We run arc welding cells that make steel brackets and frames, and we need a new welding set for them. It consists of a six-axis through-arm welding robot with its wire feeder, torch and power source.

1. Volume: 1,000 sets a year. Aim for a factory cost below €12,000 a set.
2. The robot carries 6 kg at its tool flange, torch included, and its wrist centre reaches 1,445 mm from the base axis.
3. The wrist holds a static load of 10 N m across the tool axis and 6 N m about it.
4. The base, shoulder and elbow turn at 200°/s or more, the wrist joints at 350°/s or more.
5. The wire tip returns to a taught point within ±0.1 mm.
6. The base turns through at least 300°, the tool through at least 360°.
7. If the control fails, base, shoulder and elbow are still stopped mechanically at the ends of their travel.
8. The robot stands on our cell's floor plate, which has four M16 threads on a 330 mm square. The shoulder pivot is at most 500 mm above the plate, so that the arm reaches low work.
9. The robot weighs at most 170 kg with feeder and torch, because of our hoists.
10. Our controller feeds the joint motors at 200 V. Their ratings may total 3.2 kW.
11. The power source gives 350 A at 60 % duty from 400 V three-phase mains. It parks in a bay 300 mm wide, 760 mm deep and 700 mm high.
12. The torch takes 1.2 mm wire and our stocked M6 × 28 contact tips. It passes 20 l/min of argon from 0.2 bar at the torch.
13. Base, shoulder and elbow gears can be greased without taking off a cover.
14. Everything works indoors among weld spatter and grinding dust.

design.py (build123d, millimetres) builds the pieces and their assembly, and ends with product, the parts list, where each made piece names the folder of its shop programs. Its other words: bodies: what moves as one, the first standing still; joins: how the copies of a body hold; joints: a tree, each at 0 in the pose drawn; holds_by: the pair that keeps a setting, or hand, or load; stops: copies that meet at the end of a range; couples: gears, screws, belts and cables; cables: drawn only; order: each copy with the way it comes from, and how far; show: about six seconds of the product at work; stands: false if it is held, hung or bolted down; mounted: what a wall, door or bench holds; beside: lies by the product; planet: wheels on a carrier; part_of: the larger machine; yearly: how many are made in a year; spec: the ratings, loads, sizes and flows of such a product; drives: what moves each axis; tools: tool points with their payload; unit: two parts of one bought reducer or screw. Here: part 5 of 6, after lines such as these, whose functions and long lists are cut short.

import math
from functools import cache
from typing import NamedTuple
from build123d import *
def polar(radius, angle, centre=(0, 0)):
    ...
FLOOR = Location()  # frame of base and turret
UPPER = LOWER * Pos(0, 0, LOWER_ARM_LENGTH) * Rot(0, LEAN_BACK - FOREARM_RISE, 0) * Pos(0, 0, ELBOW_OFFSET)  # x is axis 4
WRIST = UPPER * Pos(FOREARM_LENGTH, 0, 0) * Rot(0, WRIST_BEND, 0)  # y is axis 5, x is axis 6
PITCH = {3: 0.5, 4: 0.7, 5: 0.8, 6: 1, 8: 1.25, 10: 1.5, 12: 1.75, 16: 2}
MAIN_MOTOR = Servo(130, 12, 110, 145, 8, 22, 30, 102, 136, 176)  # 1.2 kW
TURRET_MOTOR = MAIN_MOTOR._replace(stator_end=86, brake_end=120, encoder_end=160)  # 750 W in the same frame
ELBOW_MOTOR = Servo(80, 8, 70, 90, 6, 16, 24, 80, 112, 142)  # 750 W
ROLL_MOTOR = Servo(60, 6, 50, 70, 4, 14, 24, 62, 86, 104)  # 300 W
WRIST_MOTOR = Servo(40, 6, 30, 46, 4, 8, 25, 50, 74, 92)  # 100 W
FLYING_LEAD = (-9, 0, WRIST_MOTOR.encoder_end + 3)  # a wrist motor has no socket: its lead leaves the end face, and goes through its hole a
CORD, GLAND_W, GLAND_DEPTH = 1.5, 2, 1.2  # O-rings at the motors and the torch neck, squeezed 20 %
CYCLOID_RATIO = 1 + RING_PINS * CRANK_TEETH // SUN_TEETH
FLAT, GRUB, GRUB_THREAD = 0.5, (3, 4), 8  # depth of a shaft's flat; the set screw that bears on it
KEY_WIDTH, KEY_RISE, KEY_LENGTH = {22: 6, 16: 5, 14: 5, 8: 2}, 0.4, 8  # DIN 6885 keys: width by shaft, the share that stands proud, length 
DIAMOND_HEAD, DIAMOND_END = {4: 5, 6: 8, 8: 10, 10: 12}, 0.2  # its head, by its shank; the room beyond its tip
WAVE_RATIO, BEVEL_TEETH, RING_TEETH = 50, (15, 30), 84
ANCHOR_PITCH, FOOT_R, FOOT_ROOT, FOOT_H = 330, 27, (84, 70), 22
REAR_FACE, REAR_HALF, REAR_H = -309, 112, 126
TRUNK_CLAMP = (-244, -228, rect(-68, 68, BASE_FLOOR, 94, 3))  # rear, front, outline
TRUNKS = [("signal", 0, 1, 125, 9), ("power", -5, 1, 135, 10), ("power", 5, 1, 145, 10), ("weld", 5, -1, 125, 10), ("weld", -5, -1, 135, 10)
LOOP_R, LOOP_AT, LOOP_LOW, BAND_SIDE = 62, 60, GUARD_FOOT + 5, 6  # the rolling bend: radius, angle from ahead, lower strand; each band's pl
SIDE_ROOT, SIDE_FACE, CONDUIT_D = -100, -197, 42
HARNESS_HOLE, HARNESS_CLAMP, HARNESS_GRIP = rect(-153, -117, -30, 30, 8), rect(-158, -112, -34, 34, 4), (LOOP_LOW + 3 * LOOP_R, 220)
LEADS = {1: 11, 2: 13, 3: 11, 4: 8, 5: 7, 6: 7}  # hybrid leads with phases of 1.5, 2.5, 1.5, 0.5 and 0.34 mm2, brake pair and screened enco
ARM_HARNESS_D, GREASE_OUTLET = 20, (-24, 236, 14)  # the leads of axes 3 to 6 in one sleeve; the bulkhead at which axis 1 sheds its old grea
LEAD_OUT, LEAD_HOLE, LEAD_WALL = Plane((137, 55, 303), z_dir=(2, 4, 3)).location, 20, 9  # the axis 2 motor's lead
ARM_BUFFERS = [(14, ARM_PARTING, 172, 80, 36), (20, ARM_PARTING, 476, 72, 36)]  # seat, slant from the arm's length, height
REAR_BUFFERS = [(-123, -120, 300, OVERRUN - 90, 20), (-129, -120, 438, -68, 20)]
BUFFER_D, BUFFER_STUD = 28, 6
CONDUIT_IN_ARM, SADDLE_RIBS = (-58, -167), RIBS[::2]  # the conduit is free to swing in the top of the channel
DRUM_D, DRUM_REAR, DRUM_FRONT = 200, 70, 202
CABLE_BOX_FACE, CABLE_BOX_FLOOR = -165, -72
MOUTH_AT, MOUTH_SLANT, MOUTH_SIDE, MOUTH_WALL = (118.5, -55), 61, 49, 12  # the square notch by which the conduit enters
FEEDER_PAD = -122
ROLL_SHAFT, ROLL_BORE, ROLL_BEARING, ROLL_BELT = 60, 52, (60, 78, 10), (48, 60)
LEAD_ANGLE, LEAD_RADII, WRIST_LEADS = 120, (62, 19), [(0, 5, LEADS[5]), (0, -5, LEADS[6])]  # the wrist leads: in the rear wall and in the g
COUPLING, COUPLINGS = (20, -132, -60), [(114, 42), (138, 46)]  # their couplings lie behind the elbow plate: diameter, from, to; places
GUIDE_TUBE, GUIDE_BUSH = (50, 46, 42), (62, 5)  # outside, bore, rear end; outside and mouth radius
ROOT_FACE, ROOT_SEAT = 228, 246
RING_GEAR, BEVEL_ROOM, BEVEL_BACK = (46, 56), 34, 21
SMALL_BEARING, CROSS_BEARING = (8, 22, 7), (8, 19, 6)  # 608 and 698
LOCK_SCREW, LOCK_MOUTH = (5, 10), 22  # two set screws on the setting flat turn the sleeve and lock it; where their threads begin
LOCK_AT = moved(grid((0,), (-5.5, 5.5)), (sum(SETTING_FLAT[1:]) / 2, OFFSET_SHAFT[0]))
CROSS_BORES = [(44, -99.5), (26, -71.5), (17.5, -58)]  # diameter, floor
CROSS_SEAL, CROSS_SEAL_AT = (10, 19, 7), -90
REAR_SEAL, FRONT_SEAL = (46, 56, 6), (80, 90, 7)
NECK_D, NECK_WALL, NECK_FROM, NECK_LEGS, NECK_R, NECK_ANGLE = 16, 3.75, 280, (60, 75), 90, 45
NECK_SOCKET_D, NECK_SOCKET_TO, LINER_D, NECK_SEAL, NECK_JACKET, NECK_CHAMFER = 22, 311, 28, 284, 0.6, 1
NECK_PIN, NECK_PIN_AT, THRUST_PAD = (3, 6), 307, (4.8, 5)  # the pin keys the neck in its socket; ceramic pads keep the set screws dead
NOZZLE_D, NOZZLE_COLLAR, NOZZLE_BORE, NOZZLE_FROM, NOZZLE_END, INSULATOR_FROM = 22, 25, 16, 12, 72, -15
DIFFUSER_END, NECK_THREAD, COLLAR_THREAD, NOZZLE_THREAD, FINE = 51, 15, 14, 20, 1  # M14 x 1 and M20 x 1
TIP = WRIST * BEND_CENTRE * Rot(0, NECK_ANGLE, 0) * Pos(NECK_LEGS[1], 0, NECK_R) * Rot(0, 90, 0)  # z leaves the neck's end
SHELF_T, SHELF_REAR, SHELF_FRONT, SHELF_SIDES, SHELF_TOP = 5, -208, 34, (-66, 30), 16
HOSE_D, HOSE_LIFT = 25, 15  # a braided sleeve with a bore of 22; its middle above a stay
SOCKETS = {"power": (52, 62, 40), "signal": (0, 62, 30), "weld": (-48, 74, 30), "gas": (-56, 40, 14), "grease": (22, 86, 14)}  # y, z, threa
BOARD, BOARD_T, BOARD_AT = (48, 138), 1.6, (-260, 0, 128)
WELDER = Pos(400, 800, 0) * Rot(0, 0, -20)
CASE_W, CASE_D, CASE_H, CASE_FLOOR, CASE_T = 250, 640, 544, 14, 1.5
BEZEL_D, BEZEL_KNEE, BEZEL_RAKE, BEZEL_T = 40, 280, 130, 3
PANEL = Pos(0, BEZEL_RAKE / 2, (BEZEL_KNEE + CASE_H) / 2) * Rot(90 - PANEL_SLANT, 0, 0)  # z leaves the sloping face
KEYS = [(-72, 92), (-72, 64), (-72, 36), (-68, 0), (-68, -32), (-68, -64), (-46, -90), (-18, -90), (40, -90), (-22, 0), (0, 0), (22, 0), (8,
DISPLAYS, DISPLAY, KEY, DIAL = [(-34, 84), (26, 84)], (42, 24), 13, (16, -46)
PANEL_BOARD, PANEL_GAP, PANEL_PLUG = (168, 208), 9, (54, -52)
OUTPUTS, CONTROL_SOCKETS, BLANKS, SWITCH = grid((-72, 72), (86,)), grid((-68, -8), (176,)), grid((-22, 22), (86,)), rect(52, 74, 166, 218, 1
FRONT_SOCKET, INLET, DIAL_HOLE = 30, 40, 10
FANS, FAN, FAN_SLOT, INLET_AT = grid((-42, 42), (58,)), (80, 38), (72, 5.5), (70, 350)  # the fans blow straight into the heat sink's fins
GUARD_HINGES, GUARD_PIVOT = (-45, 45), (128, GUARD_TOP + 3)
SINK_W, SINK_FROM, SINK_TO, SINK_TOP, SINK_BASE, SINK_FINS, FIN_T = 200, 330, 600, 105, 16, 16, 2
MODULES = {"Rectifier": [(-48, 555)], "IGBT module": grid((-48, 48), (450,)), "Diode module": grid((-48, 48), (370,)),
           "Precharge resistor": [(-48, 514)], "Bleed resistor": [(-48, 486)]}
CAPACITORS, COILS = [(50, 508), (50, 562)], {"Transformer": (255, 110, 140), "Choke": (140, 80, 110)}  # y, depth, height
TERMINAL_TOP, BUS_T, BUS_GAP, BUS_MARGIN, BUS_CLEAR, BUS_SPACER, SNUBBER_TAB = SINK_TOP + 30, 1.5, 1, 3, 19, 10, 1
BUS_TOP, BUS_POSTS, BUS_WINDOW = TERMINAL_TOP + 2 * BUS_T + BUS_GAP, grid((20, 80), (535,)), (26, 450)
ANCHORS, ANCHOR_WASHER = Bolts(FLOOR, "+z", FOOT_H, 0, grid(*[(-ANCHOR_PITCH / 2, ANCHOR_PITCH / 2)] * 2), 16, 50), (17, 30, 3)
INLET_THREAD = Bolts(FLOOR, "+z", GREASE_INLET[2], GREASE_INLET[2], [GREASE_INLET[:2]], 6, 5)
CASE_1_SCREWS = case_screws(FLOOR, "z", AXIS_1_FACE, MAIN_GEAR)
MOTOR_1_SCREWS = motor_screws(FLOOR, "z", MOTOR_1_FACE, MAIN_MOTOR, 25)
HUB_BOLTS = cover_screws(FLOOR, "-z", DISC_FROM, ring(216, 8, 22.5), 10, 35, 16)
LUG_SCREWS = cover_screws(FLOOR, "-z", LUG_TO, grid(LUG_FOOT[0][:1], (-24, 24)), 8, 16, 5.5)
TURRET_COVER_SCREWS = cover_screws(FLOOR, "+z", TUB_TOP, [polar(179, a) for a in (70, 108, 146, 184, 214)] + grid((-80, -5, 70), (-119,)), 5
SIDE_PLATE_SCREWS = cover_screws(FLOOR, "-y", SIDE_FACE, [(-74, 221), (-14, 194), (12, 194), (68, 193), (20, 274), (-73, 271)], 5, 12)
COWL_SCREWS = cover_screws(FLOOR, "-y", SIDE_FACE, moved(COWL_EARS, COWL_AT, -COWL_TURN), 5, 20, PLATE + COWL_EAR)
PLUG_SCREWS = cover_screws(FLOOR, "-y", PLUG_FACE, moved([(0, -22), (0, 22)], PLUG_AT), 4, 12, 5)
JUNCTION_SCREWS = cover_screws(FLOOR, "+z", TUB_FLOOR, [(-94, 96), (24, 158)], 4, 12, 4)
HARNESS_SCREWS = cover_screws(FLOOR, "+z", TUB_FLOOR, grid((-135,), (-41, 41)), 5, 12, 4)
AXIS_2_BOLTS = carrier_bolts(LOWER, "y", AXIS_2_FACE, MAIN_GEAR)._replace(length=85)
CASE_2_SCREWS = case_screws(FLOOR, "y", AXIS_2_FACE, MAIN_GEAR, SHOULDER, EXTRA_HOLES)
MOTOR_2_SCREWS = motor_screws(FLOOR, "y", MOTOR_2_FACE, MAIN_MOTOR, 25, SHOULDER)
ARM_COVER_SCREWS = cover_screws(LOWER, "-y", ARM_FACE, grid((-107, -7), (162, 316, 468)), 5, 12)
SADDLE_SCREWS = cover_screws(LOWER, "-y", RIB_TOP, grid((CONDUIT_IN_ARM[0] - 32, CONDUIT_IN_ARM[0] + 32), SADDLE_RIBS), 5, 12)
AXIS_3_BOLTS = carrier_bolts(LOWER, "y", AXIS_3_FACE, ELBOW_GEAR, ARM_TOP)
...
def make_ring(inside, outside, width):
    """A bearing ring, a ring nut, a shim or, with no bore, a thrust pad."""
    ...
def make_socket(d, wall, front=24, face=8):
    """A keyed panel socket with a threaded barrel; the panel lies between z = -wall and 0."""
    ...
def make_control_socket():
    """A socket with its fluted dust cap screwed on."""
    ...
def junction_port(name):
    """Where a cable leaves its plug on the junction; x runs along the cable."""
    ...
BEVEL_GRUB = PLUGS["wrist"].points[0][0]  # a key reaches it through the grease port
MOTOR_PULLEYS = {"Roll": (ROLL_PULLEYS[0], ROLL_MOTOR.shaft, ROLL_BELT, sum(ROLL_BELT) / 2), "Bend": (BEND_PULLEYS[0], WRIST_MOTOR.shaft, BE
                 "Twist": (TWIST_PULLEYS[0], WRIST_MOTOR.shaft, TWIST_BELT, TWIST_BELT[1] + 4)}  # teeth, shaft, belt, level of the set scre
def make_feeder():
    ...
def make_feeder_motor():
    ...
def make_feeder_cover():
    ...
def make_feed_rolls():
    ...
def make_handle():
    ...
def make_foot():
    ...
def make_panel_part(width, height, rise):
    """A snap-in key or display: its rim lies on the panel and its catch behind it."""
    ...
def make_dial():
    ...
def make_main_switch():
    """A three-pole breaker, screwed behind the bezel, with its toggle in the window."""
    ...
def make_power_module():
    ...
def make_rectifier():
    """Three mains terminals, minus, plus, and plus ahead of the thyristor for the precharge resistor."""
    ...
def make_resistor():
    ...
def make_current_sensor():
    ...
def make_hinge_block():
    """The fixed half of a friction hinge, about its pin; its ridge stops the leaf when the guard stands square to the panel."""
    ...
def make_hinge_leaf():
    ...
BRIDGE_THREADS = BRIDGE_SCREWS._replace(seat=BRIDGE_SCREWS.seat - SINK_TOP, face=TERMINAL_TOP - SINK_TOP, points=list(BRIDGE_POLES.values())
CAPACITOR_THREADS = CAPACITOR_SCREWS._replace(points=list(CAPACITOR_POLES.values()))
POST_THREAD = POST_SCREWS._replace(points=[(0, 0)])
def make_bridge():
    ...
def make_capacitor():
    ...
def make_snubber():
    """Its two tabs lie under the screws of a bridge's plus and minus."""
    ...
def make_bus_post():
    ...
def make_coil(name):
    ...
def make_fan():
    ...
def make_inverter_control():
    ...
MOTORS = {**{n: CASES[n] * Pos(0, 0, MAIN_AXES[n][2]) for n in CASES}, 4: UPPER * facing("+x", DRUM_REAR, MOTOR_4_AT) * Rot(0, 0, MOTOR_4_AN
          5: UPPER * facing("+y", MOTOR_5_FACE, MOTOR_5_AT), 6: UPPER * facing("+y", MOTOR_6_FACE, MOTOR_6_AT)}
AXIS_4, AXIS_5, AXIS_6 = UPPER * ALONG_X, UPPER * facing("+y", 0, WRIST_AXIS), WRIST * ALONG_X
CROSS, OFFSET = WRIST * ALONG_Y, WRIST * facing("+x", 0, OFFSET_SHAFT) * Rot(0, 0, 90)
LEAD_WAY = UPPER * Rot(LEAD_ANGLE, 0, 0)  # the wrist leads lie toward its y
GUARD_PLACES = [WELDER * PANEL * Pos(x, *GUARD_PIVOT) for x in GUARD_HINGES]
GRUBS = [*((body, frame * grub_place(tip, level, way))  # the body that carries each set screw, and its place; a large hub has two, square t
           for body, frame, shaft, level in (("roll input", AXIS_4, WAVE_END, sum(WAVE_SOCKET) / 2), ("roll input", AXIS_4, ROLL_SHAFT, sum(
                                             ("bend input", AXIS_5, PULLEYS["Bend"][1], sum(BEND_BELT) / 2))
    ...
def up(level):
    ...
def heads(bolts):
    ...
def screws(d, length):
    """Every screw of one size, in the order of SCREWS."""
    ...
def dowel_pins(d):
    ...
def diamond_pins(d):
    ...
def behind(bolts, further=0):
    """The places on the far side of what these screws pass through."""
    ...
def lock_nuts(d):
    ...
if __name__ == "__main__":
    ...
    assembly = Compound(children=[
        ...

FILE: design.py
        *[AXIS_6 * facing("-x", -NECK_D / 2, (0, x)) * make_ring(0, *THRUST_PAD) for x in CLAMP_GRUBS],  # Thrust pad
        *[AXIS_6 * facing("-x", -NECK_D / 2 - THRUST_PAD[1] - CLAMP_GRUB[1], (0, x)) * make_set_screw(*CLAMP_GRUB) for x in CLAMP_GRUBS],  # Clamp set screw
        WRIST * Pos(NECK_PIN_AT, 0, NECK_SOCKET_D / 2 - 0.4 - NECK_PIN[1]) * make_dowel(*NECK_PIN),  # Neck pin-1
        WRIST * make_torch_neck(),  # Torch neck-1
        WRIST * make_neck_sleeve(),  # Neck sleeve-1
        TIP * make_turned(*INSULATOR_PROFILES),  # Nozzle insulator-1
        TIP * make_diffuser(),  # Gas diffuser-1
        TIP * make_contact_tip(),  # Contact tip-1
        TIP * make_turned(*NOZZLE_PROFILES),  # Gas nozzle-1
        UPPER * make_feeder_shelf(),  # Feeder shelf-1
        UPPER * make_feeder_insulator(),  # Feeder insulator-1
        *[UPPER * Pos(*p, FEEDER_PAD) * make_insulating_bush() for p in FEEDER_SCREWS.points],  # Insulating bush
        UPPER * facing("+x", SHELF_REAR + SHELF_T, WIRE_INLET[:2]) * make_inlet_bush(),  # Inlet bush-1
        UPPER * make_feeder(),  # Wire feeder-1
        UPPER * make_feeder_motor(),  # Feeder motor-1
        UPPER * make_feeder_cover(),  # Feeder cover-1
        UPPER * make_feed_rolls(),  # Feed rolls-1
        WELDER * make_welder_chassis(),  # Welder chassis-1
        WELDER * make_welder_cover(),  # Welder cover-1
        WELDER * make_welder_side(),  # Welder side-1
        WELDER * make_bezel(),  # Bezel-1
        *[WELDER * place * make_clip_nut() for place in EARS],  # Clip nut
        WELDER * PANEL * make_operator_panel(),  # Operator panel-1
        *[WELDER * PANEL * Pos(*p) * make_panel_part(KEY, KEY, 2) for p in KEYS],  # Panel key
        *[WELDER * PANEL * Pos(*p) * make_panel_part(*DISPLAY, 1) for p in DISPLAYS],  # Display
        WELDER * PANEL * Pos(*DIAL) * make_dial(),  # Dial-1
        WELDER * PANEL * up(-PANEL_GAP - BOARD_T) * make_panel_board(),  # Panel board-1
        WELDER * PANEL * make_panel_guard(),  # Panel guard-1
        *[place * make_hinge_block() for place in GUARD_PLACES],  # Hinge block
        *[place * make_hinge_leaf() for place in GUARD_PLACES],  # Hinge leaf
        WELDER * make_main_switch(),  # Main switch-1
        *[WELDER * facing("-y", 0, p) * make_socket(FRONT_SOCKET, BEZEL_T, 12, 12) for p in OUTPUTS],  # Output socket
        *[WELDER * facing("-y", -6, p) * make_ring(13, 16.6, 6) for p in OUTPUTS],  # Output contact
        *[WELDER * facing("-y", 0, p) * make_control_socket() for p in CONTROL_SOCKETS],  # Control socket
        WELDER * facing("+y", CASE_D, INLET_AT) * make_socket(INLET, CASE_T),  # Mains inlet-1
        *[WELDER * Pos(0, y, CASE_H) * make_handle() for y in HANDLES],  # Handle
        *[WELDER * Pos(0, y, HANDLE_SCREWS.seat) * make_handle_strap() for y in HANDLES],  # Handle strap
        *[WELDER * Pos(*p) * make_foot() for p in FEET],  # Welder foot
        WELDER * make_heat_sink(),  # Heat sink-1
        *[WELDER * Pos(*p, SINK_TOP) * make_rectifier() for p in MODULES["Rectifier"]],  # Rectifier
        *[WELDER * Pos(*p, SINK_TOP) * make_resistor() for p in MODULES["Precharge resistor"]],  # Precharge resistor
        *[WELDER * Pos(*p, SINK_TOP) * make_resistor() for p in MODULES["Bleed resistor"]],  # Bleed resistor
        *[WELDER * Pos(*p, SINK_TOP) * make_bridge() for p in MODULES["IGBT module"]],  # IGBT module
        *[WELDER * Pos(*p, SINK_TOP) * make_power_module() for p in MODULES["Diode module"]],  # Diode module
        *[WELDER * Pos(*p) * make_capacitor() for p in CAPACITORS],  # Link capacitor
        WELDER * make_bus_layer("Minus bus"),  # Minus bus-1
        WELDER * make_bus_layer("Bus insulator"),  # Bus insulator-1
        WELDER * make_bus_layer("Plus bus"),  # Plus bus-1

        *[WELDER * Pos(*p) * make_ring(5.3, BUS_SPACER, BUS_T + BUS_GAP) for p in BUS_SPACERS],  # Bus spacer
        *[WELDER * Pos(*p) * make_bus_post() for p in BUS_POSTS],  # Bus post
        *[WELDER * Pos(*p) * make_snubber() for p in MODULES["IGBT module"]],  # Snubber
        WELDER * make_coil("Transformer"),  # Transformer-1
        WELDER * make_coil("Choke"),  # Choke-1
        WELDER * make_current_sensor(),  # Current sensor-1
        *[WELDER * Pos(x, 0, z) * make_fan() for x, z in FANS],  # Fan
        WELDER * make_inverter_control(),  # Inverter control-1
        *[heads(plug)[0] * make_ring(6.2, 10, 1) for plug in PLUGS.values()],  # Plug washer
        *[heads(plug)[0] * up(1) * make_screw(plug.d, plug.length) for plug in PLUGS.values()],  # Grease plug
        *[place * make_set_screw(*GRUB) for _, place in GRUBS],  # Set screw
        *dowel_pins(4),  # Dowel
        *dowel_pins(6),  # Dowel 6x12
        *dowel_pins(8),  # Dowel 8x16
        *diamond_pins(4),  # Diamond pin 4x12
        *diamond_pins(6),  # Diamond pin 6x12
        *diamond_pins(8),  # Diamond pin 8x16
        *diamond_pins(10),  # Diamond pin 10x20
        *[behind(bolts)[0] * make_earth_lug() for bolts in EARTH_SCREWS.values()],  # Earth lug
        *lock_nuts(4),  # Lock nut M4
        *lock_nuts(5),  # Lock nut M5
        *screws(3, 8),  # Screw M3x8
        *screws(3, 10),  # Screw M3x10
        *screws(3, 16),  # Screw M3x16
        *screws(4, 10),  # Screw M4x10
        *screws(4, 12),  # Screw M4x12
        *screws(4, 16),  # Screw M4x16
        *screws(4, 35),  # Screw M4x35
        *screws(4.2, 9.5),  # Tapping screw
        *screws(5, 8),  # Screw M5x8
        *screws(5, 12),  # Screw M5x12
        *screws(5, 16),  # Screw M5x16
        *screws(5, 20),  # Screw M5x20
        *screws(5, 25),  # Screw M5x25
        *screws(6, 16),  # Screw M6x16
        *screws(6, 20),  # Screw M6x20
        *screws(6, 25),  # Screw M6x25
        *screws(8, 16),  # Screw M8x16
        *screws(8, 25),  # Screw M8x25
        *screws(8, 30),  # Screw M8x30
        *screws(8, 35),  # Screw M8x35
        *screws(8, 65),  # Screw M8x65
        *screws(10, 35),  # Screw M10x35
        *screws(12, 80),  # Screw M12x80
        *screws(12, 85),  # Screw M12x85
    ])


# ================================================================ Product
CREAM, CAST, STEEL, ALLOY, GEAR_STEEL, BLACK = "#ecebdc paint", "aluminium A356", "mild steel S235", "aluminium 6061-T6", "alloy steel 42CrMo4", "black plastic"


def point(frame, *p):
    return [round(n, 3) for n in (frame * Pos(*p)).position]


def direction(frame, way):
    return [round(n, 6) for n in (frame * Pos(spot(way, sign(way)))).position - frame.position]


def screw_name(bolts):
    return f"Screw M{bolts.d}x{bolts.length}" if bolts.d in PITCH else "Tapping screw"


def copies(*patterns):
    """The names of the screws of these patterns."""
    names = []
    for bolts in patterns:
        before = SCREWS[:[b is bolts for b in SCREWS].index(True)]
        first = sum(len(b.points) for b in before if screw_name(b) == screw_name(bolts))
        names += [f"{screw_name(bolts)}-{first + k + 1}" for k in range(len(bolts.points))]
    return names


def dowel_name(pins):
    if any(pins is diamond for diamond, *_ in DIAMOND_PINS):
        return f"Diamond pin {pins.d}x{pins.length}"
    return "Dowel" if pins.d == TOOL_DOWEL.d else f"Dowel {pins.d}x{pins.length}"


def pinned(*patterns):
    """The names of the dowels of these patterns."""
    return [f"{dowel_name(b)}-{n}" for b in patterns for n, pins in enumerate([pins for pins, _ in PINS if dowel_name(pins) == dowel_name(b) for _ in pins.points], 1) if pins is b]


def one(*pieces):
    return [f"{piece}-1" for piece in pieces]


def some(piece, *numbers):
    return [f"{piece}-{n}" for n in numbers]


def every(piece, places):
    return some(piece, *range(1, len(places) + 1))


def made(material, finish, *names, **more):
    return {name: {"folder": name.lower().replace(" ", "_"), "material": material, "finish": finish, **more} for name in names}


def bought(what, finish, grams, threads=(), **more):
    return {"bought": what, "finish": finish, "grams": grams, **({"threads": list(threads)} if threads else {}), **more}


def thread(d, start, end, male=False, pitch=None):
    return {"male": male, "d": d, "pitch": pitch or PITCH.get(d, 1.5), "from": list(start), "to": list(end)}


def threads(*patterns):
    return [thread(b.d, spot(b.way, b.face, *p), spot(b.way, b.face - sign(b.way) * thread_depth(b), *p)) for b in patterns for p in b.points]


def barrel(d):
    return [thread(d, (0, 0, 0), (0, 0, -12), male=True)]


def grub_thread(shaft, level):
    return [thread(GRUB[0], (key_top(shaft) + GRUB[1], 0, level), (key_top(shaft), 0, level))]


def servo_pieces(size, motor, rating, grams, rpm=5000):
    what, tip = f"AC servo motor 200 V {rating}, {motor.square} flange, {rpm} rpm, with keyed shaft, shaft seal, 24 V brake and 17-bit absolute encoder", -motor.shaft_length
    centre = [thread(KEY_WIDTH[motor.shaft] - 1, (0, 0, tip), (0, 0, tip + 14))] if motor.shaft >= ELBOW_MOTOR.shaft else ()
    parts = {"motor": ("#17151a paint", 0.26), "winding": ("copper", 0.26), "rotor": ("steel", 0.2), "brake": ("#17151a paint", 0.23), "encoder": (BLACK, 0.05)}
    return {f"{size} {part}": bought(what, finish, round(grams * share), centre if part == "rotor" else ()) for part, (finish, share) in parts.items()}


def cycloid_pieces(size, rating, grams):
    what = f"two-stage cycloidal reducer {CYCLOID_RATIO}:1, {rating}, with angular contact bearings and lip seal"
    return {**{f"{size} reducer {part}": bought(what, finish, round(grams * share))
               for part, finish, share in (("case", CREAM, 0.38), ("carrier", "steel", 0.48), ("crank", "steel", 0.035), ("bearing", "steel", 0.033))},
            **{f"{size} reducer {part}": bought(what, "black rubber", weight, material="rubber NBR") for part, weight in (("seal", 25), ("O-ring", 2), ("face O-ring", 1.5))}}


def stator(size, n=1):
    return [f"{size} {part}-{n}" for part in ("motor", "winding", "brake", "encoder")]


def case(size, n=1):
    return [f"{size} reducer {part}-{n}" for part in ("case", "seal", "O-ring")] + some(f"{size} reducer bearing", 2 * n - 1, 2 * n)


def hinge(name, on, moves, frame, limits=None):
    return {"name": name, "type": "hinge", "on": on, "moves": moves, "at": point(frame), "axis": direction(frame, "+z"), **({"range": limits} if limits else {})}


def put(names, frame=None, way="+z", travel=60):
    return {"put": names, **({"from": direction(frame, way), "travel": travel} if frame is not None else {})}


def led_in(names, frame, *legs):
    """A way in with corners, listed from the seat outward."""
    return {"put": names, "path": [[round(far * n, 3) for n in direction(frame, way)] for way, far in legs]}


def drive_in(*patterns):
    return [put(copies(b), b.frame, b.way, b.length + 5) for b in patterns]


def pin_in(*patterns):
    return [put(pinned(pins), pins.frame, pins.way, pins.length) for pins in patterns]


def grub_in(*numbers):
    return [put(some("Set screw", n), GRUBS[n - 1][1], "+z", 30) for n in numbers]


def grubs(body):
    return some("Set screw", *(n for n, (on, _) in enumerate(GRUBS, 1) if on == body))


def plugs(*numbers):
    return some("Plug washer", *numbers) + some("Grease plug", *numbers)


def plug_in(*names):
    return [put([copy], PLUGS[name].frame, PLUGS[name].way, 20) for name in names for copy in plugs(list(PLUGS).index(name) + 1)]


def nuts(*patterns):
    """The names of the lock nuts on the screws of these patterns."""
    on = {d: [bolts for bolts, _ in NUTTED if bolts.d == d for _ in bolts.points] for d in (4, 5)}
    return [f"Lock nut M{b.d}-{n}" for b in patterns for n, bolts in enumerate(on[b.d], 1) if bolts is b]


def bolt_up(bolts, *under_nut):
    """Screws from one side, then lugs and nuts from the other."""
    return [*drive_in(bolts), *(put(names, behind(bolts)[0], "+z", 10) for names in (*under_nut, nuts(bolts)))]


def earth(name):
    return bolt_up(EARTH_SCREWS[name], some("Earth lug", list(EARTH_SCREWS).index(name) + 1))


def plate_on(name, screws_of, *stays):
    """A cover plate gets its conduit stays on the bench, and comes off with them."""
    steps = [put(one(name))]
    for n in stays:
        clipped = [put(some("Conduit stay", n) if n else one("Turret stay")), put(some("Conduit clip", n + 1), FLOOR, "-y", 20), *bolt_up(CLIP_SCREWS[n])]
        steps += [*aside(f"stay {n + 1}", clipped, FLOOR, "-y", 20), *bolt_up(STAY_SCREWS[n])]
    return [*aside(name.lower(), steps, FLOOR, "-y", 60), *drive_in(screws_of)]


def aside(name, steps, frame, way, travel):
    return [{"group": name, "steps": steps}, put(["@" + name], frame, way, travel)]


def cable(d, *stretches, finish="black rubber"):
    """A cable through stretches of (body, frame, points); at each point it heads between its neighbours."""
    knots = [(body, Vector(point(frame, *p))) for body, frame, *points in stretches for p in points]
    chords = [(b - a).normalized() for (_, a), (_, b) in zip(knots, knots[1:])]
    ways = [(a + b).normalized() for a, b in zip([chords[0], *chords], [*chords, chords[-1]])]
    return {"d": d, "finish": finish, "through": [[body, list(p), [round(n, 4) for n in way]] for (body, p), way in zip(knots, ways)]}


def trunk(n, finish, *onward):
    """From a base socket through the trunk clamp, round the guard, back over itself, and up into the harness clamp."""
    name, offset, side, radius, d = TRUNKS[n]
    y, z = SOCKETS[name][0] + offset, SOCKETS[name][1]

    def wrapped(angle, ahead, level):
        return *polar(radius, side * (angle - math.degrees(ahead / radius))), level

    loop = [wrapped(LOOP_AT, *polar(LOOP_R, a, (0, LOOP_LOW + LOOP_R))) for a in range(-90, 91, 30)]
    rise = [wrapped(180, *polar(LOOP_R, a, (BAND_SIDE + LOOP_R, HARNESS_GRIP[0]))) for a in range(270, 179, -30)]
    return cable(d, ("base", FLOOR, *((x, y, z) for x in (REAR_FACE + 12, *TRUNK_CLAMP[:2])), (-172, (y + side * (radius - 88)) / 2, 0.42 * z + 12),
                     (*polar(185 - radius, -62 * side, polar(185, 146 * side)), LOOP_LOW + 1), *[wrapped(a, 0, LOOP_LOW) for a in (146, 130, 108, 86, 66)], *loop[:4]),
                 ("turret", FLOOR, *loop[4:], *[wrapped(a, 0, LOOP_LOW + 2 * LOOP_R) for a in (66, 90, 116, 142)], *rise, (-radius, side * BAND_SIDE, HARNESS_GRIP[1])), *onward, finish=finish)


def in_turret(*points):
    return "turret", FLOOR, *points


def from_junction(name, side=0):
    return "turret", junction_port(name), (0, side, 0), (6, side, 0)


def to_junction(name, side=0):
    return "turret", junction_port(name), (6, side, 0), (0, side, 0)


def lug(name):
    """The stretch of an earth wire that ends in its lug."""
    return "base", behind(EARTH_SCREWS[name])[0], (30, 0, 8), (14, 0, 2.5)


def in_clip(n, body, turned_round=False):
    return body, CLIPS[n], *[(0, y, HOSE_LIFT) for y in ((12, -12) if turned_round else (-12, 12))]


def wrist_lead(n, to_coupling, in_drum, *in_forearm):
    """From the conduit's end to a coupling; from there the motor's own lead turns under the belt cover and runs between liner and guide tube."""
    (_, side, d), (x, z), (_, start, end), (hole, tube_r) = WRIST_LEADS[n], COUPLINGS[n], COUPLING, LEAD_RADII
    loop = [(*polar((hole - tube_r) / 2, a, (GUIDE_TUBE[2] + 2, (hole + tube_r) / 2)), side) for a in range(90, 271, 30)]
    return [cable(d, ("elbow", UPPER, *to_coupling, (x, start - 3, z), (x, start, z))),
            cable(d, ("elbow", UPPER, (x, end, z), (x, end + 3, z), *in_drum), ("elbow", LEAD_WAY, (DRUM_REAR + 18, hole, side), (DRUM_REAR, hole, side), (56, hole, side), *loop, (56, tube_r, side)),
                  ("forearm", LEAD_WAY, (ROOT_FACE, tube_r, side), (ROOT_SEAT + 3, tube_r, side)), ("forearm", UPPER, *in_forearm), ("forearm", MOTORS[5 + n] * Pos(FLYING_LEAD), (0, 0, 2), (0, 0, 0)))]


MAIN_JOINTS = [(1, "Main", 1, "turret", "base", -1), (2, "Main", 2, "turret", "lower arm", 1), (3, "Elbow", 1, "elbow", "lower arm", -1)]  # reducer's size and copy, motor's link, carrier's link, sense
MOTOR_NAMES = {1: "Turret", 2: "Shoulder", 3: "Elbow"}
CRANKS = [(f"crank {axis}{'ab'[k]}", f"{size} reducer crank-{2 * n - 1 + k}", axis, k, link, sense, f"{size} reducer {'carrier' if sense > 0 else 'case'}-{n}")
          for axis, size, n, _, link, sense in MAIN_JOINTS for k in (0, 1)]
ROLL_REDUCER, BEND_REDUCER = (f"hollow strain wave reducer size {size}, {WAVE_RATIO}:1, with crossed roller bearing and gap-sealed input" for size in (40, 17))
FEEDER_UNIT, TORCH_UNIT = "four-roll wire feeder 24 V 80 W, 22 m/min, with gas valve", "torch shock sensor 24 V with insulated 350 A cable terminal"
OUTPUT_UNIT, FLANGE_BEARING = "twist-lock welding socket 400 A, 13 bore", "crossed roller bearing 55 x 116 x 15 with mounting holes"
GUARD_HINGE = "polycarbonate friction hinge 22 wide, 0.3 N m, with a stop at 90 degrees"
CONDUIT_MOUTH, CONDUIT_END = (tuple(spot("y", CABLE_BOX_FACE + MOUTH_SIDE / 2, *polar(inward, MOUTH_SLANT, MOUTH_AT))) for inward in (-26, MOUTH_WALL / 2))
SHOW = [((-16, 44, -2, -20, 11, 105), 1), ((-16, 41, 13, -20, -4, 105), 0.4),
        ((-12, 88, -56, -20, 15, 75), 1.1), ((0, 43, 7, 0, -48, 0), 0.9), ((12, 88, -56, 20, 15, -75), 0.9), ((16, 41, 13, 20, -4, -105), 1.1),
        ((0, 0, 0, 0, 0, 0), 1)]


def conduit_core(across, side):
    """The first stretch of a lead that leaves the conduit's end in the elbow."""
    return [point(Pos(CONDUIT_END) * Rot(0, 90 - MOUTH_SLANT, 0), across, side, out) for out in (0, 3)]


def from_conduit(across, side):
    return "elbow", UPPER, *conduit_core(across, side)


def reducer(axis):
    _, size, n, *_ = MAIN_JOINTS[axis - 1]
    return case(size, n) + some(f"{size} reducer carrier", n) + some(f"{size} reducer face O-ring", n) + some(f"{size} reducer crank", 2 * n - 1, 2 * n)


def motor_in(axis, screws_of):
    _, size, n, *_ = MAIN_JOINTS[axis - 1]
    steps = [put(stator(MOTOR_NAMES[axis]) + one(f"{MOTOR_NAMES[axis]} rotor")), put(some(f"{size} pilot O-ring", n), MOTORS[axis], "-z", 40),
             put(one(f"Axis {axis} pinion"), MOTORS[axis], "-z", 40), put(one(f"Axis {axis} pinion screw"), MOTORS[axis], "-z", 90)]
    return [*aside(f"motor {axis}", steps, MOTORS[axis], "+z", 220), *drive_in(screws_of)]


def belt_motor_in(axis, size, n, name, motor_screws_of, plate_screws, grub):
    steps = [put(stator(size, n) + some(f"{size} rotor", n)), put(some(f"{size} motor plate", n), MOTORS[axis], "-z", 40), *drive_in(motor_screws_of),
             put(one(f"{name} motor pulley"), MOTORS[axis], "-z", 30), *grub_in(grub)]
    return [*aside(f"motor {axis}", steps, MOTORS[axis], "-z", 120), *drive_in(plate_screws)]


def bearing(name, n=1):
    return some(f"{name} bearing inner", n) + some(f"{name} bearing outer", n)


def belt_on(name):
    return {"put": one(f"{name} belt"), "in_place": "wound"}  # an endless belt, slipped over its pulleys and tensioned at the motor plate's slots


PANEL_PARTS = every("Panel key", KEYS) + every("Display", DISPLAYS) + one("Dial")
WELDER_ORDER = [
    put(one("Welder chassis")), *earth("chassis"), put(every("Welder foot", FEET), WELDER, "-z", 20), *drive_in(FOOT_SCREWS),
    put(every("Fan", FANS) + one("Inverter control"), WELDER, "-y", 40), put(one("Mains inlet"), WELDER, "+y", 30), put(["Ring nut M40-2"], WELDER, "-y", 20), *drive_in(FAN_SCREWS, CONTROL_SCREWS),
    put(one("Heat sink", "Current sensor", *COILS), WELDER, "+z", 80), *drive_in(SINK_SCREWS, CURRENT_SCREWS, *COIL_SCREWS.values()),
    put([copy for name, places in MODULES.items() for copy in every(name, places)], WELDER), *drive_in(MODULE_SCREWS), put(every("Bus post", BUS_POSTS), WELDER), put(some("Bus spacer", 5, 6), WELDER),
    *aside("link", [put(every("Link capacitor", CAPACITORS)), put(one("Plus bus"), WELDER, "-z"), put(one("Bus insulator"), WELDER, "-z"), put(some("Bus spacer", 3, 4, 7, 8), WELDER, "-z"),
                    put(one("Minus bus"), WELDER, "-z"), *drive_in(CAPACITOR_SCREWS)], WELDER, "+z", 60),
    *drive_in(POST_SCREWS), put(some("Bus spacer", 1, 2), WELDER), put(every("Snubber", MODULES["IGBT module"]), WELDER), *drive_in(BRIDGE_SCREWS),
    *aside("welder cover", [put(one("Welder cover")), *earth("cover"), put(every("Handle", HANDLES), WELDER), put(every("Handle strap", HANDLES), WELDER, "-z"),
                            *drive_in(HANDLE_SCREWS)], WELDER, "+z", 560),
    *aside("welder side", [put(one("Welder side")), *earth("side")], WELDER, "-x", 60), *drive_in(*CASE_SCREWS),
    *aside("welder front", [put(one("Bezel")), put(every("Clip nut", EARS), WELDER, "+y", 20), put(every("Output socket", OUTPUTS) + every("Output contact", OUTPUTS), WELDER, "-y", 40),
                            put(every("Control socket", CONTROL_SOCKETS), WELDER, "-y", 40), put(some("Ring nut M30", 3, 4, 5, 6), WELDER, "+y", 20),
                            put(one("Main switch"), WELDER, "+y", 40), *drive_in(SWITCH_SCREWS),
                            *aside("panel", [put(one("Operator panel")), put(PANEL_PARTS, WELDER * PANEL, "+z", 20), put(one("Panel board"), WELDER * PANEL, "-z", 20)], WELDER * PANEL, "+z", 40),
                            *bolt_up(PANEL_SCREWS),
                            *aside("guard", [put(one("Panel guard")), *[put([f"Hinge leaf-{n}", f"Hinge block-{n}"], WELDER * PANEL, "+z", 40) for n in (1, 2)]], WELDER * PANEL, "+z", 40),
                            *bolt_up(HINGE_SCREWS)], WELDER, "-y", 200), *drive_in(*BEZEL_SCREWS, *EAR_SCREWS)]
WRIST_ORDER = [
    put(one("Wrist body")), *pin_in(WRIST_DOWEL),
    *aside("offset shaft", [put(one("Eccentric sleeve")), *aside("offset pinion", [put(one("Offset shaft")), put(bearing("Offset", 2), WRIST, "-x", 40)], WRIST, "+x", 60),
                            put(bearing("Offset", 1), WRIST, "-x", 30), put(["Key-2"], OFFSET, "+x", 20)], WRIST, "-x", 110),
    put(one("Rear seal"), WRIST, "+x", 30),
    *aside("flange", [put(bearing("Flange")), put(one("Ring gear"), WRIST, "-x", 20), put(one("Cable bush"), WRIST, "+x", 70), put(one("Tool flange"), WRIST, "+x", 20), *drive_in(FLANGE_SCREWS),
                      *pin_in(TOOL_DOWEL)], WRIST, "+x", 50),
    put(one("Wrist cap"), WRIST, "+x", 50), *drive_in(CAP_SCREWS), put(one("Front seal"), WRIST, "+x", 30), put(every("Sleeve set screw", LOCK_AT), WRIST, "+z", 40),
    put(one("Bevel gear"), WRIST, "-x", 80), *grub_in(11),
    *aside("cross shaft", [put(one("Bearing sleeve")), put(one("Cross seal"), WRIST, "-y", 30), put(bearing("Cross", 1), WRIST, "+y", 20), put(one("Circlip"), WRIST, "+y", 20),
                           put(one("Cross shaft"), WRIST, "-y"), put(one("Bevel pinion"), WRIST, "+y", 30), put(one("Bevel pin"), WRIST, "+x", 20),
                           put(one("Bevel shim"), WRIST, "+y", 50), put(one("Sleeve O-ring"), WRIST, "+y", 50)], WRIST, "-y", 70), *drive_in(SLEEVE_SCREWS),
    put(one("Plug O-ring"), WRIST, "-x", 20), put(one("Wrist plug"), WRIST, "-x", 20), *drive_in(WRIST_PLUG_SCREWS), *plug_in("wrist", "ring")]
TORCH_ORDER = [
    *aside("torch mount", [put(one("Torch bracket")), *pin_in(*BRACKET_PINS), put(one("Torch mount"), WRIST, "-x", 20), *drive_in(MOUNT_SCREWS)], WRIST, "+x", 20),
    *drive_in(TOOL_SCREWS),
    *aside("shock sensor", [put(one("Sensor holder")), put(one("Shock sensor", "Neck socket", "Neck O-ring", "Torch body", "Torch cable nut"), WRIST, "-x", 110),
                            *drive_in(SENSOR_SCREWS)], WRIST, "+x", 130),
    *drive_in(HOLDER_SCREWS), *aside("neck clamp", [put(one("Neck clamp")), put(one("Clamp liner"), WRIST, "+x", 50)], WRIST, "+x", 50),
    *aside("neck", [put(one("Torch neck")), put(one("Neck pin"), WRIST, "+z", 10)], WRIST, "+x", 50),
    put(every("Thrust pad", CLAMP_GRUBS), WRIST, "-y", 20), put(every("Clamp set screw", CLAMP_GRUBS), WRIST, "-y", 20),
    {"put": one("Neck sleeve"), "in_place": "threaded"}, *[put(one(name), TIP, "+z", 100) for name in ("Gas diffuser", "Nozzle insulator", "Contact tip", "Gas nozzle")]]


def named(steps):
    """All copies that these steps put."""
    return [name for step in steps for name in (named(step["steps"]) if "group" in step else step["put"]) if name[0] != "@"]


product = {
    "name": "Six-axis through-arm arc welding robot with power source",
    "yearly": 1000,
    "pieces": {
        **made("cast iron", CREAM, "Base"),
        **made(CAST, CREAM, "Turret", "Turret cover", "Conduit cowl", "Lower arm", "Elbow housing", "Belt cover", "Forearm", "Side cover", "Wrist body"),
        **made(CAST, "aluminium", "Turret hub"),
        **made(STEEL, CREAM, "Connector plate", "Battery lid", "Turret plate", "Arm cover", "Elbow plate", "Conduit stay", "Turret stay"),
        **made(STEEL, "zinc steel", "Roll motor plate", "Wrist motor plate", "Bearing retainer", "Handle strap"),
        **made(STEEL, "#2a282c paint", "Feeder shelf"),
        **made("steel C45", "blackened steel", "Stop block", "Stop lug"),
        **made("steel C45", "steel", "Roll shaft", "Eccentric sleeve"),
        **made("case-hardening steel 16MnCr5", "steel", "Axis 1 pinion", "Axis 2 pinion", "Axis 3 pinion", "Offset shaft"),
        **made(GEAR_STEEL, "steel", "Cross shaft", "Ring gear", "Tool flange"),
        **made(ALLOY, CREAM, "Forearm hub", "Wrist plug"),
        **made(ALLOY, "aluminium", "Roll pulley", "Bend pulley", "Twist pulley", "Guide tube", "Bearing sleeve", "Torch mount", "Torch bracket", "Neck clamp"),
        **made(ALLOY, "#1e1e22 anodised", "Wrist cap", "Sensor holder"),
        **made("copper", "nickel", "Gas nozzle", threads=[thread(NOZZLE_THREAD, (0, 0, NOZZLE_FROM), (0, 0, 29), pitch=FINE)]),
        **made("copper", "nickel", "Torch neck", threads=[thread(10, point(WRIST.inverse() * TIP), point(WRIST.inverse() * TIP, 0, 0, -NECK_THREAD))]),
        **made("copper", "copper", "Contact tip", threads=[thread(6, (0, 0, DIFFUSER_END - 2), (0, 0, DIFFUSER_END - 8), male=True)]),
        **made("brass C360", "brass", "Gas diffuser", threads=[thread(10, (0, 0, -3), (0, 0, -12), male=True), thread(6, (0, 0, DIFFUSER_END), (0, 0, DIFFUSER_END - 10)),
                                                               thread(COLLAR_THREAD, (0, 0, 0), (0, 0, 16), male=True, pitch=FINE)]),
        **made("acetal (POM)", "white plastic", "Cable bush", "Cable liner", "Slide ring"),
        **made("aluminium 5052-H32", "aluminium", "Trunk guard"),
        **made("copper", "copper", "Plus bus", "Minus bus"),
        **made("PET", "white plastic", "Bus insulator"),
        **made("acetal (POM)", BLACK, "Feeder insulator"),
        **made("phenolic laminate", "#5a3a22 plastic", "Clamp liner"),
        **made("PC", "clear", "Panel guard"),
        **made("FR4", "green plastic", "Battery board", "Panel board"),
        **made("galvanised steel DX51D", "zinc steel", "Welder chassis"),
        **made("steel DC01", "#46568c paint", "Welder cover", "Welder side"),
        **made("PC-ABS V0", "#a49cb2 plastic", "Bezel"),
        **made("ABS V0", "#2c242c plastic", "Operator panel"),
        **made("aluminium 6063-T6", "aluminium", "Heat sink"),
        **servo_pieces("Turret", TURRET_MOTOR, "750 W 3.6 N m", 6300),
        **servo_pieces("Shoulder", MAIN_MOTOR, "1.2 kW 5.7 N m", 7500),
        **servo_pieces("Elbow", ELBOW_MOTOR, "750 W 2.4 N m", 3200),
        **servo_pieces("Roll", ROLL_MOTOR, "300 W 0.95 N m, high inertia", 1550, rpm=6000),
        **servo_pieces("Wrist", WRIST_MOTOR, "100 W 0.32 N m, flying lead with keyed plug", 650),
        **cycloid_pieces("Main", "600 N m", 8900),
        **cycloid_pieces("Elbow", "245 N m", 3800),
        "Roll reducer case": bought(ROLL_REDUCER, "steel", 2250),
        "Roll reducer output": bought(ROLL_REDUCER, "steel", 1900, threads(about_z(ROLL_HUB_SCREWS))),
        "Roll wave generator": bought(ROLL_REDUCER, "steel", 1100),
        "Roll reducer seal": bought(ROLL_REDUCER, "black rubber", 10, material="rubber NBR"),
        "Bend reducer case": bought(BEND_REDUCER, "steel", 430),
        "Bend reducer output": bought(BEND_REDUCER, "steel", 390, threads(about_z(WRIST_SCREWS))),
        "Bend wave generator": bought(BEND_REDUCER, "steel", 180),
        **{f"{name} motor pulley": bought(f"flanged timing pulley 3M, {teeth} teeth, with keyway", "aluminium", grams, grub_thread(shaft, level))
           for (name, (teeth, shaft, _, level)), grams in zip(MOTOR_PULLEYS.items(), (46, 27, 9))},
        **{f"{name} belt": bought(f"timing belt {size}", "black rubber", 14, material="rubber CR") for name, size in (("Roll", "441-3M-9"), ("Bend", "702-3M-9"), ("Twist", "843-3M-6"))},
        "Bevel pinion": bought("hardened and lapped bevel gear module 1, 15 teeth, with pin hole", "blackened steel", 13),
        "Bevel gear": bought("hardened and lapped bevel gear module 1, 30 teeth, with keyway", "blackened steel", 40, grub_thread(SMALL_BEARING[0], BEVEL_GRUB)),
        "Bevel shim": bought("shim ring 26 x 32, chosen from 0.2 to 0.8 thick in steps of 0.025", "steel", 1),
        "Key": bought("parallel key DIN 6885 A 2 x 2 x 8", "steel", 0.25),
        **{f"Roll bearing {part}": bought("ball bearing 6812-2RS 60 x 78 x 10", "steel", 52) for part in ("inner", "outer")},
        **{f"Cross bearing {part}": {"bought": "BEARING 698"} for part in ("inner", "outer")},
        **{f"Offset bearing {part}": {"bought": "BEARING 608"} for part in ("inner", "outer")},
        **{f"Flange bearing {part}": bought(FLANGE_BEARING, "steel", grams) for part, grams in (("inner", 370), ("outer", 570))},
        **{f"{side} seal": bought("lip seal {} x {} x {}".format(*size), "black rubber", grams, material="rubber NBR")
           for side, size, grams in (("Rear", REAR_SEAL, 12), ("Front", FRONT_SEAL, 12), ("Cross", CROSS_SEAL, 3))},
        **{name: bought(f"urethane buffer {BUFFER_D} x {buffers[0][-1]}, 95 Shore A, with M6 stud", "#dedc9a plastic", grams, [thread(BUFFER_STUD, (0, 0, 0), (0, 0, -10), male=True)], material="TPU")
           for name, buffers, grams in (("Buffer", ARM_BUFFERS, 32), ("Rear buffer", REAR_BUFFERS, 20))},
        "Stop pad": bought("urethane pad 16 x 16 x 6, 95 Shore A", "black rubber", 2, material="TPU"),
        "Trunk clamp": bought("split cable clamp block, five ways", BLACK, 150),
        "Hose grommet": bought("grommet 10 x 6", "black rubber", 1, material="rubber NBR"),
        "Conduit grommet": bought(f"split square clamping grommet {MOUTH_SIDE}, ribbed for corrugated conduit {CONDUIT_D}", "black rubber", 14, material="rubber NBR"),
        "Conduit insert": bought(f"split square clamp insert {MOUTH_SIDE} x {CONDUIT_D}", "black rubber", 15, material="rubber NBR"),

        "Conduit saddle": bought(f"split conduit saddle {CONDUIT_D}", BLACK, 9),
        "Guide bush": bought("push-on tube end bush 50 with rounded mouth", BLACK, 14, material="nylon"),
        "Inlet bush": bought("flanged wire inlet bush 20 x 6", "white plastic", 7, material="nylon"),
        "Harness clamp": bought("split cable clamp block with a bell mouth, six ways", BLACK, 110),
        **{f"{name} grommet": bought(f"split cable grommet {LEAD_HOLE} x {LEADS[axis]} for a wall of {wall}", "black rubber", 5, material="rubber NBR")
           for name, axis, wall in (("Turret", 2, LEAD_WALL), ("Elbow", 3, 15))},
        "Lead clamp": bought("split cable clamp insert 26, two holes", "black rubber", 12, material="rubber NBR"),
        "Liner clamp": bought(f"split cable clamp insert {ROLL_BORE}, three holes", "black rubber", 28, material="rubber NBR"),
        "Coupling clamp": bought("split cable clamp insert 48 x 34, two holes", "black rubber", 24, material="rubber NBR"),
        "Circlip": bought("circlip DIN 472 19 x 1", "blackened steel", 1, flexible=True),
        "Conduit clip": bought(f"conduit clip {HOSE_D}", "zinc steel", 28),
        "Power socket": bought("keyed panel socket 32 poles 250 V 25 A", "zinc steel", 140, barrel(40)),
        "Signal socket": bought("keyed panel socket 37 poles 50 V 7.5 A", "zinc steel", 100, barrel(30)),
        "Weld socket": bought("insulated welding current socket 400 A", BLACK, 90, barrel(30)),
        "Gas inlet": bought("bulkhead gas coupling", "brass", 45, barrel(14)),
        "Grease inlet": bought("bulkhead grease coupling with check valve", "zinc steel", 45, barrel(14)),
        "Grease outlet": bought("bulkhead fitting for a hose of 8, with a relief valve of 0.1 bar", "brass", 35, barrel(GREASE_OUTLET[2])),
        "Hose nipple": bought("straight connector M6 with hexagon socket, for a hose of 8", "brass", 9, [thread(PORTS["hub"].d, (0, 0, 0), (0, 0, -PORTS["hub"].length), male=True)]),
        "Grease elbow": bought("swivel elbow M6 for a grease hose of 6", "brass", 10, [thread(INLET_THREAD.d, (0, 0, 0), (0, 0, -INLET_THREAD.length), male=True)]),
        **{f"Ring nut M{d}": bought(f"knurled ring nut M{d} x 1.5", "brass", d // 2, [thread(d, (0, 0, 0), (0, 0, 5))]) for d in (40, 30, 14)},
        "Harness junction": bought("distribution box 250 V 25 A with keyed sockets and angled plugs: two M40, one M30, two M23, one M12", "grey plastic", 750),
        "Feeder plug": bought("elbow connector for feeder, gas and welding current", "#33343c plastic", 160),
        "Wire feeder": bought(FEEDER_UNIT, "#38343a paint", 2050, threads(FEEDER_SCREWS, *FEEDER_PART_SCREWS.values())),
        "Feeder motor": bought(FEEDER_UNIT, "black paint", 1300),
        "Feeder cover": bought(FEEDER_UNIT, "#5c2428 plastic", 200),
        "Feed rolls": bought(FEEDER_UNIT, "steel", 450),
        "Shock sensor": bought(TORCH_UNIT, BLACK, 520),
        "Neck socket": bought(TORCH_UNIT, "brass", 150),
        "Neck O-ring": bought(TORCH_UNIT, "black rubber", 0.2, material="rubber FKM"),
        "Neck sleeve": bought("glass-silicone insulating sleeving 16", "#8a888c plastic", 6, material="silicone rubber"),
        "Nozzle insulator": bought("glass-mica ceramic nozzle insulator for a 350 A torch, 500 C", "#a8743c plastic", 30, [
            thread(COLLAR_THREAD, (0, 0, 0), (0, 0, NOZZLE_FROM + 14), pitch=FINE), thread(NOZZLE_THREAD, (0, 0, NOZZLE_FROM + 2), (0, 0, NOZZLE_FROM + 14), male=True, pitch=FINE)], material="ceramic"),
        "Thrust pad": bought("zirconia ceramic pin {} x {}".format(*THRUST_PAD), "white plastic", 0.5, material="ceramic"),
        "Torch body": bought(TORCH_UNIT, "aluminium", 330),
        "Torch cable nut": bought(TORCH_UNIT, BLACK, 60),
        "Panel key": bought("snap-in key switch 12 V 50 mA with solder pins", "#8e8494 plastic", 2),
        "Display": bought("snap-in three-digit LED display, common cathode, with solder pins", "#a02820 plastic", 14),
        "Dial": bought("snap-in rotary encoder with dial and solder pins", BLACK, 25),
        **{f"Hinge {part}": bought(GUARD_HINGE, "#2c242c plastic", grams, material="PC") for part, grams in (("block", 9), ("leaf", 2))},
        "Main switch": bought("three-pole circuit breaker 480 V 50 A, M4 inserts", BLACK, 340, threads(SWITCH_SCREWS)),
        "Output socket": bought(OUTPUT_UNIT, BLACK, 60, barrel(FRONT_SOCKET)),
        "Output contact": bought(OUTPUT_UNIT, "brass", 5),
        "Control socket": bought("keyed panel socket 10 poles 50 V with dust cap", BLACK, 70, barrel(FRONT_SOCKET)),
        "Mains inlet": bought("three-phase inlet 480 V 50 A with earth", BLACK, 130, barrel(INLET)),
        "Handle": bought("bridge handle 160, M6 inserts", "#403a48 plastic", 130, [thread(6, (x, 0, 0), (x, 0, 18)) for x in (-80, 80)]),
        "Welder foot": bought("rubber foot 34 x 14, M5 insert", "black rubber", 18, [thread(5, (0, 0, CASE_FLOOR), (0, 0, CASE_FLOOR - 9))]),
        "Rectifier": bought("three-phase bridge module 1200 V 100 A with precharge thyristor", BLACK, 260),
        "Precharge resistor": bought("aluminium-clad resistor 47 ohm 50 W", "aluminium", 70),
        "Bleed resistor": bought("aluminium-clad resistor 33 kohm 50 W", "aluminium", 70),  # 14 W; it takes the link under 60 V in 10 s
        "Current sensor": bought("Hall current sensor 500 A, 24 V, M5 inserts", "blue plastic", 120, threads(CURRENT_SCREWS)),
        "IGBT module": bought("IGBT half bridge 1200 V 150 A with thermal cut-out", "white plastic", 200, threads(BRIDGE_THREADS)),
        "Diode module": bought("fast diode module 400 V 300 A", BLACK, 200),
        "Link capacitor": bought("film capacitor 60 uF 900 V with M5 terminals", "aluminium", 250, threads(CAPACITOR_THREADS)),
        "Snubber": bought("snubber capacitor 1 uF 1200 V with tabs at 22", "grey plastic", 45),
        "Bus spacer": bought("copper spacer 5.3 x 10 x 2.5", "copper", 1.3),
        "Bus post": bought("stand-off insulator 30 high, M6 stud and M5 insert", "#8a3a2a plastic", 12,
                           [thread(POST_STUDS.d, (0, 0, SINK_TOP), (0, 0, SINK_TOP - POST_STUDS.length), male=True), *threads(POST_THREAD)]),
        "Transformer": bought("welding transformer 80 kHz 16 kVA", "copper", 6500, threads(COIL_SCREWS["Transformer"])),
        "Choke": bought("output choke 350 A", "copper", 4800, threads(COIL_SCREWS["Choke"])),
        "Fan": bought("fan 80 x 38, 24 V 14 W, 140 m3/h", BLACK, 190, threads(FAN_SCREWS._replace(points=FAN_HOLES))),
        "Inverter control": bought("inverter control module with fused 24 V and 5 V supplies and CAN link", "green plastic", 600, threads(CONTROL_SCREWS)),
        # The anchors go on into the cell's floor plate, and are drawn only down to it
        "Anchor bolt": bought("socket head anchor screw M16 x 50", "zinc steel", 80, [thread(ANCHORS.d, (0, 0, 0), (0, 0, -FOOT_H), male=True)], hosted=True),
        "Anchor washer": {"bought": f"ISO7089 M{ANCHORS.d}"},
        "Grease plug": {"bought": "ISO4762 M6x8", "finish": "blackened steel"},
        "Set screw": {"bought": "ISO4026 M3x4"},
        **{f"{name} set screw": {"bought": "ISO4026 M{}x{}".format(*size)} for name, size in (("Clamp", CLAMP_GRUB), ("Sleeve", LOCK_SCREW))},
        **{f"Lock nut M{d}": {"bought": f"ISO10511 M{d}"} for d in (4, 5)},
        **{f"{name} O-ring": {"bought": f"ORING {d:g}x{CORD}"}
           for name, d in (("Main pilot", MAIN_MOTOR.pilot), ("Elbow pilot", ELBOW_MOTOR.pilot), ("Plug", BEVEL_ROOM), ("Sleeve", CROSS_BORES[1][0] - 2 * CORD))},
        "Plug washer": bought("copper washer DIN 7603 6 x 10 x 1", "copper", 0.4),
        "Earth lug": bought("serrated ring terminal M5", "brass", 1),
        "Clip nut": bought("spring steel clip nut M4 for a panel of 2.5 to 3", "zinc steel", 2.5, [thread(4, (-1.4, 0, 0), (-5.5, 0, 0))]),
        "Insulating bush": bought("shoulder washer M6", "white plastic", 0.6, material="nylon"),
        "Lead coupling": bought("keyed in-line plug and socket M16, 12 poles 250 V 3 A", BLACK, 30),
        **{dowel_name(pins): {"bought": f"ISO2338 {pins.d}x{pins.length}"} for pins, _ in DOWELS},
        **{dowel_name(pins): bought(f"diamond locating pin, press-fit shank {pins.d} r6, head {DIAMOND_HEAD[pins.d]} f6, {pins.length} long, hardened and ground", "steel",
                                    round(0.0065 * pins.d ** 2 * pins.length, 1)) for pins, *_ in DIAMOND_PINS},
        **{name: {"bought": "ISO2338 {}x{}".format(*size)} for name, size in (("Bevel pin", BEVEL_PIN), ("Neck pin", NECK_PIN))},
        **{f"Axis {n} pinion screw": {"bought": f"ISO4762 M{d}x{length}"} for n, (d, length) in PINION_SCREWS.items()},
        **{screw_name(b): {"bought": f"ISO4762 M{b.d}x{b.length}" if b.d in PITCH else f"TAPPING {b.d}x{b.length}", "finish": "blackened steel"} for b in SCREWS},
    },
    "bodies": {
        "base": one("Base", "Main reducer carrier", "Main reducer face O-ring"),
        "turret": [*one("Turret", "Turret hub", "Turret cover", "Turret plate", "Harness clamp", "Turret grommet", "Harness junction", "Feeder plug", "Turret stay", "Conduit clip"),
                   *one("Conduit cowl", "Conduit grommet", "Stop lug", "Hose nipple", "Grease outlet"), "Ring nut M14-3", *pinned(HUB_DOWEL),
                   *stator("Turret"), *stator("Shoulder"), *case("Main", 1), *case("Main", 2), *some("Main pilot O-ring", 1, 2), *plugs(1),
                   *copies(CASE_1_SCREWS, MOTOR_1_SCREWS, HUB_BOLTS, LUG_SCREWS, TURRET_COVER_SCREWS, SIDE_PLATE_SCREWS, PLUG_SCREWS, JUNCTION_SCREWS,
                           HARNESS_SCREWS, COWL_SCREWS, CASE_2_SCREWS, MOTOR_2_SCREWS, STAY_SCREWS[0], CLIP_SCREWS[0]), *nuts(STAY_SCREWS[0], CLIP_SCREWS[0])],
        "lower arm": [*one("Lower arm", "Arm cover", "Elbow reducer carrier", "Elbow reducer face O-ring"), "Main reducer carrier-2", "Main reducer face O-ring-2",
                      *every("Buffer", ARM_BUFFERS), *every("Rear buffer", REAR_BUFFERS), *every("Conduit saddle", SADDLE_RIBS), *pinned(AXIS_2_DOWEL, AXIS_3_DOWEL),
                      *some("Conduit stay", 1, 2), *some("Conduit clip", 2, 3), *plugs(2, 3), *nuts(*STAY_SCREWS[1:3], *CLIP_SCREWS[1:3]),
                      *copies(AXIS_2_BOLTS, AXIS_3_BOLTS, ARM_COVER_SCREWS, SADDLE_SCREWS, *STAY_SCREWS[1:3], *CLIP_SCREWS[1:3])],
        "elbow": [*one("Elbow housing", "Elbow plate", "Belt cover", "Roll reducer case", "Roll reducer seal", "Roll bearing outer", "Bearing retainer", "Roll motor plate", "Roll belt", "Elbow grommet", "Lead clamp",
                       "Feeder shelf", "Feeder insulator", "Wire feeder", "Feeder motor", "Feeder cover", "Feed rolls"),
                  *stator("Elbow"), *stator("Roll"), *case("Elbow"), "Elbow pilot O-ring-1", "Conduit stay-3", "Conduit clip-4", *nuts(STAY_SCREWS[3], CLIP_SCREWS[3]),
                  *every("Lead coupling", WRIST_LEADS), *every("Insulating bush", FEEDER_SCREWS.points), *one("Coupling clamp", "Inlet bush", "Conduit insert"), *plugs(6),
                  *copies(CASE_3_SCREWS, MOTOR_3_SCREWS, ELBOW_PLATE_SCREWS, SHELF_SCREWS, FEEDER_SCREWS, ROLL_CASE_SCREWS, MOTOR_4_SCREWS, PLATE_4_SCREWS,
                          RETAINER_SCREWS, BELT_COVER_SCREWS, *FEEDER_PART_SCREWS.values(), STAY_SCREWS[3], CLIP_SCREWS[3])],
        "forearm": [*one("Forearm", "Forearm hub", "Guide tube", "Guide bush", "Cable liner", "Liner clamp", "Side cover", "Roll reducer output", "Bend reducer case", "Bend belt", "Twist belt"),
                    *stator("Wrist", 1), *stator("Wrist", 2), *some("Wrist motor plate", 1, 2), *pinned(ROLL_DOWEL, ROOT_DOWEL),
                    *copies(ROLL_HUB_SCREWS, ROOT_BOLTS, MOTOR_5_SCREWS, MOTOR_6_SCREWS, PLATE_5_SCREWS, PLATE_6_SCREWS, SIDE_COVER_SCREWS, BEND_CASE_SCREWS)],
        "wrist": [*one("Wrist body", "Bend reducer output", "Bearing sleeve", "Cross bearing outer", "Wrist plug", "Rear seal", "Flange bearing outer", "Wrist cap", "Front seal"),
                  *one("Eccentric sleeve", "Bevel shim", "Circlip", "Cross seal", "Sleeve O-ring", "Plug O-ring"), *every("Sleeve set screw", LOCK_AT), *some("Offset bearing outer", 1, 2),
                  *plugs(4, 5), *pinned(WRIST_DOWEL), *copies(WRIST_SCREWS, CAP_SCREWS, SLEEVE_SCREWS, WRIST_PLUG_SCREWS)],
        "flange": [*one("Tool flange", "Ring gear", "Cable bush", "Flange bearing inner", "Torch mount", "Torch bracket", "Sensor holder", "Shock sensor", "Torch body", "Torch cable nut",
                        "Neck socket", "Neck O-ring", "Neck clamp", "Torch neck", "Neck sleeve", "Nozzle insulator", "Gas diffuser", "Contact tip", "Gas nozzle"), *some("Clamp set screw", 1, 2),
                   *one("Clamp liner", "Neck pin"), *some("Thrust pad", 1, 2), *pinned(TOOL_DOWEL, *BRACKET_PINS),
                   *copies(FLANGE_SCREWS, TOOL_SCREWS, MOUNT_SCREWS, HOLDER_SCREWS, SENSOR_SCREWS)],
        **{f"rotor {axis}": one(f"{name} rotor", f"Axis {axis} pinion", f"Axis {axis} pinion screw") for axis, name in MOTOR_NAMES.items()},
        **{name: [copy] for name, copy, *_ in CRANKS},
        "roll input": [*one("Roll wave generator", "Roll shaft", "Roll bearing inner", "Roll pulley"), *grubs("roll input")],
        "rotor 4": [*one("Roll rotor", "Roll motor pulley"), *grubs("rotor 4")],
        "bend input": [*one("Bend wave generator", "Bend pulley"), "Cross bearing outer-2", *grubs("bend input")],
        "rotor 5": [*one("Wrist rotor", "Bend motor pulley"), *grubs("rotor 5")],
        "cross shaft": [*one("Cross shaft", "Twist pulley", "Bevel pinion", "Bevel pin", "Key"), *some("Cross bearing inner", 1, 2), *grubs("cross shaft")],
        "rotor 6": ["Wrist rotor-2", "Twist motor pulley-1", *grubs("rotor 6")],
        "offset shaft": [*one("Offset shaft", "Bevel gear"), "Key-2", *some("Offset bearing inner", 1, 2), *grubs("offset shaft")],
        "guard": one("Panel guard") + every("Hinge leaf", GUARD_HINGES),
    },
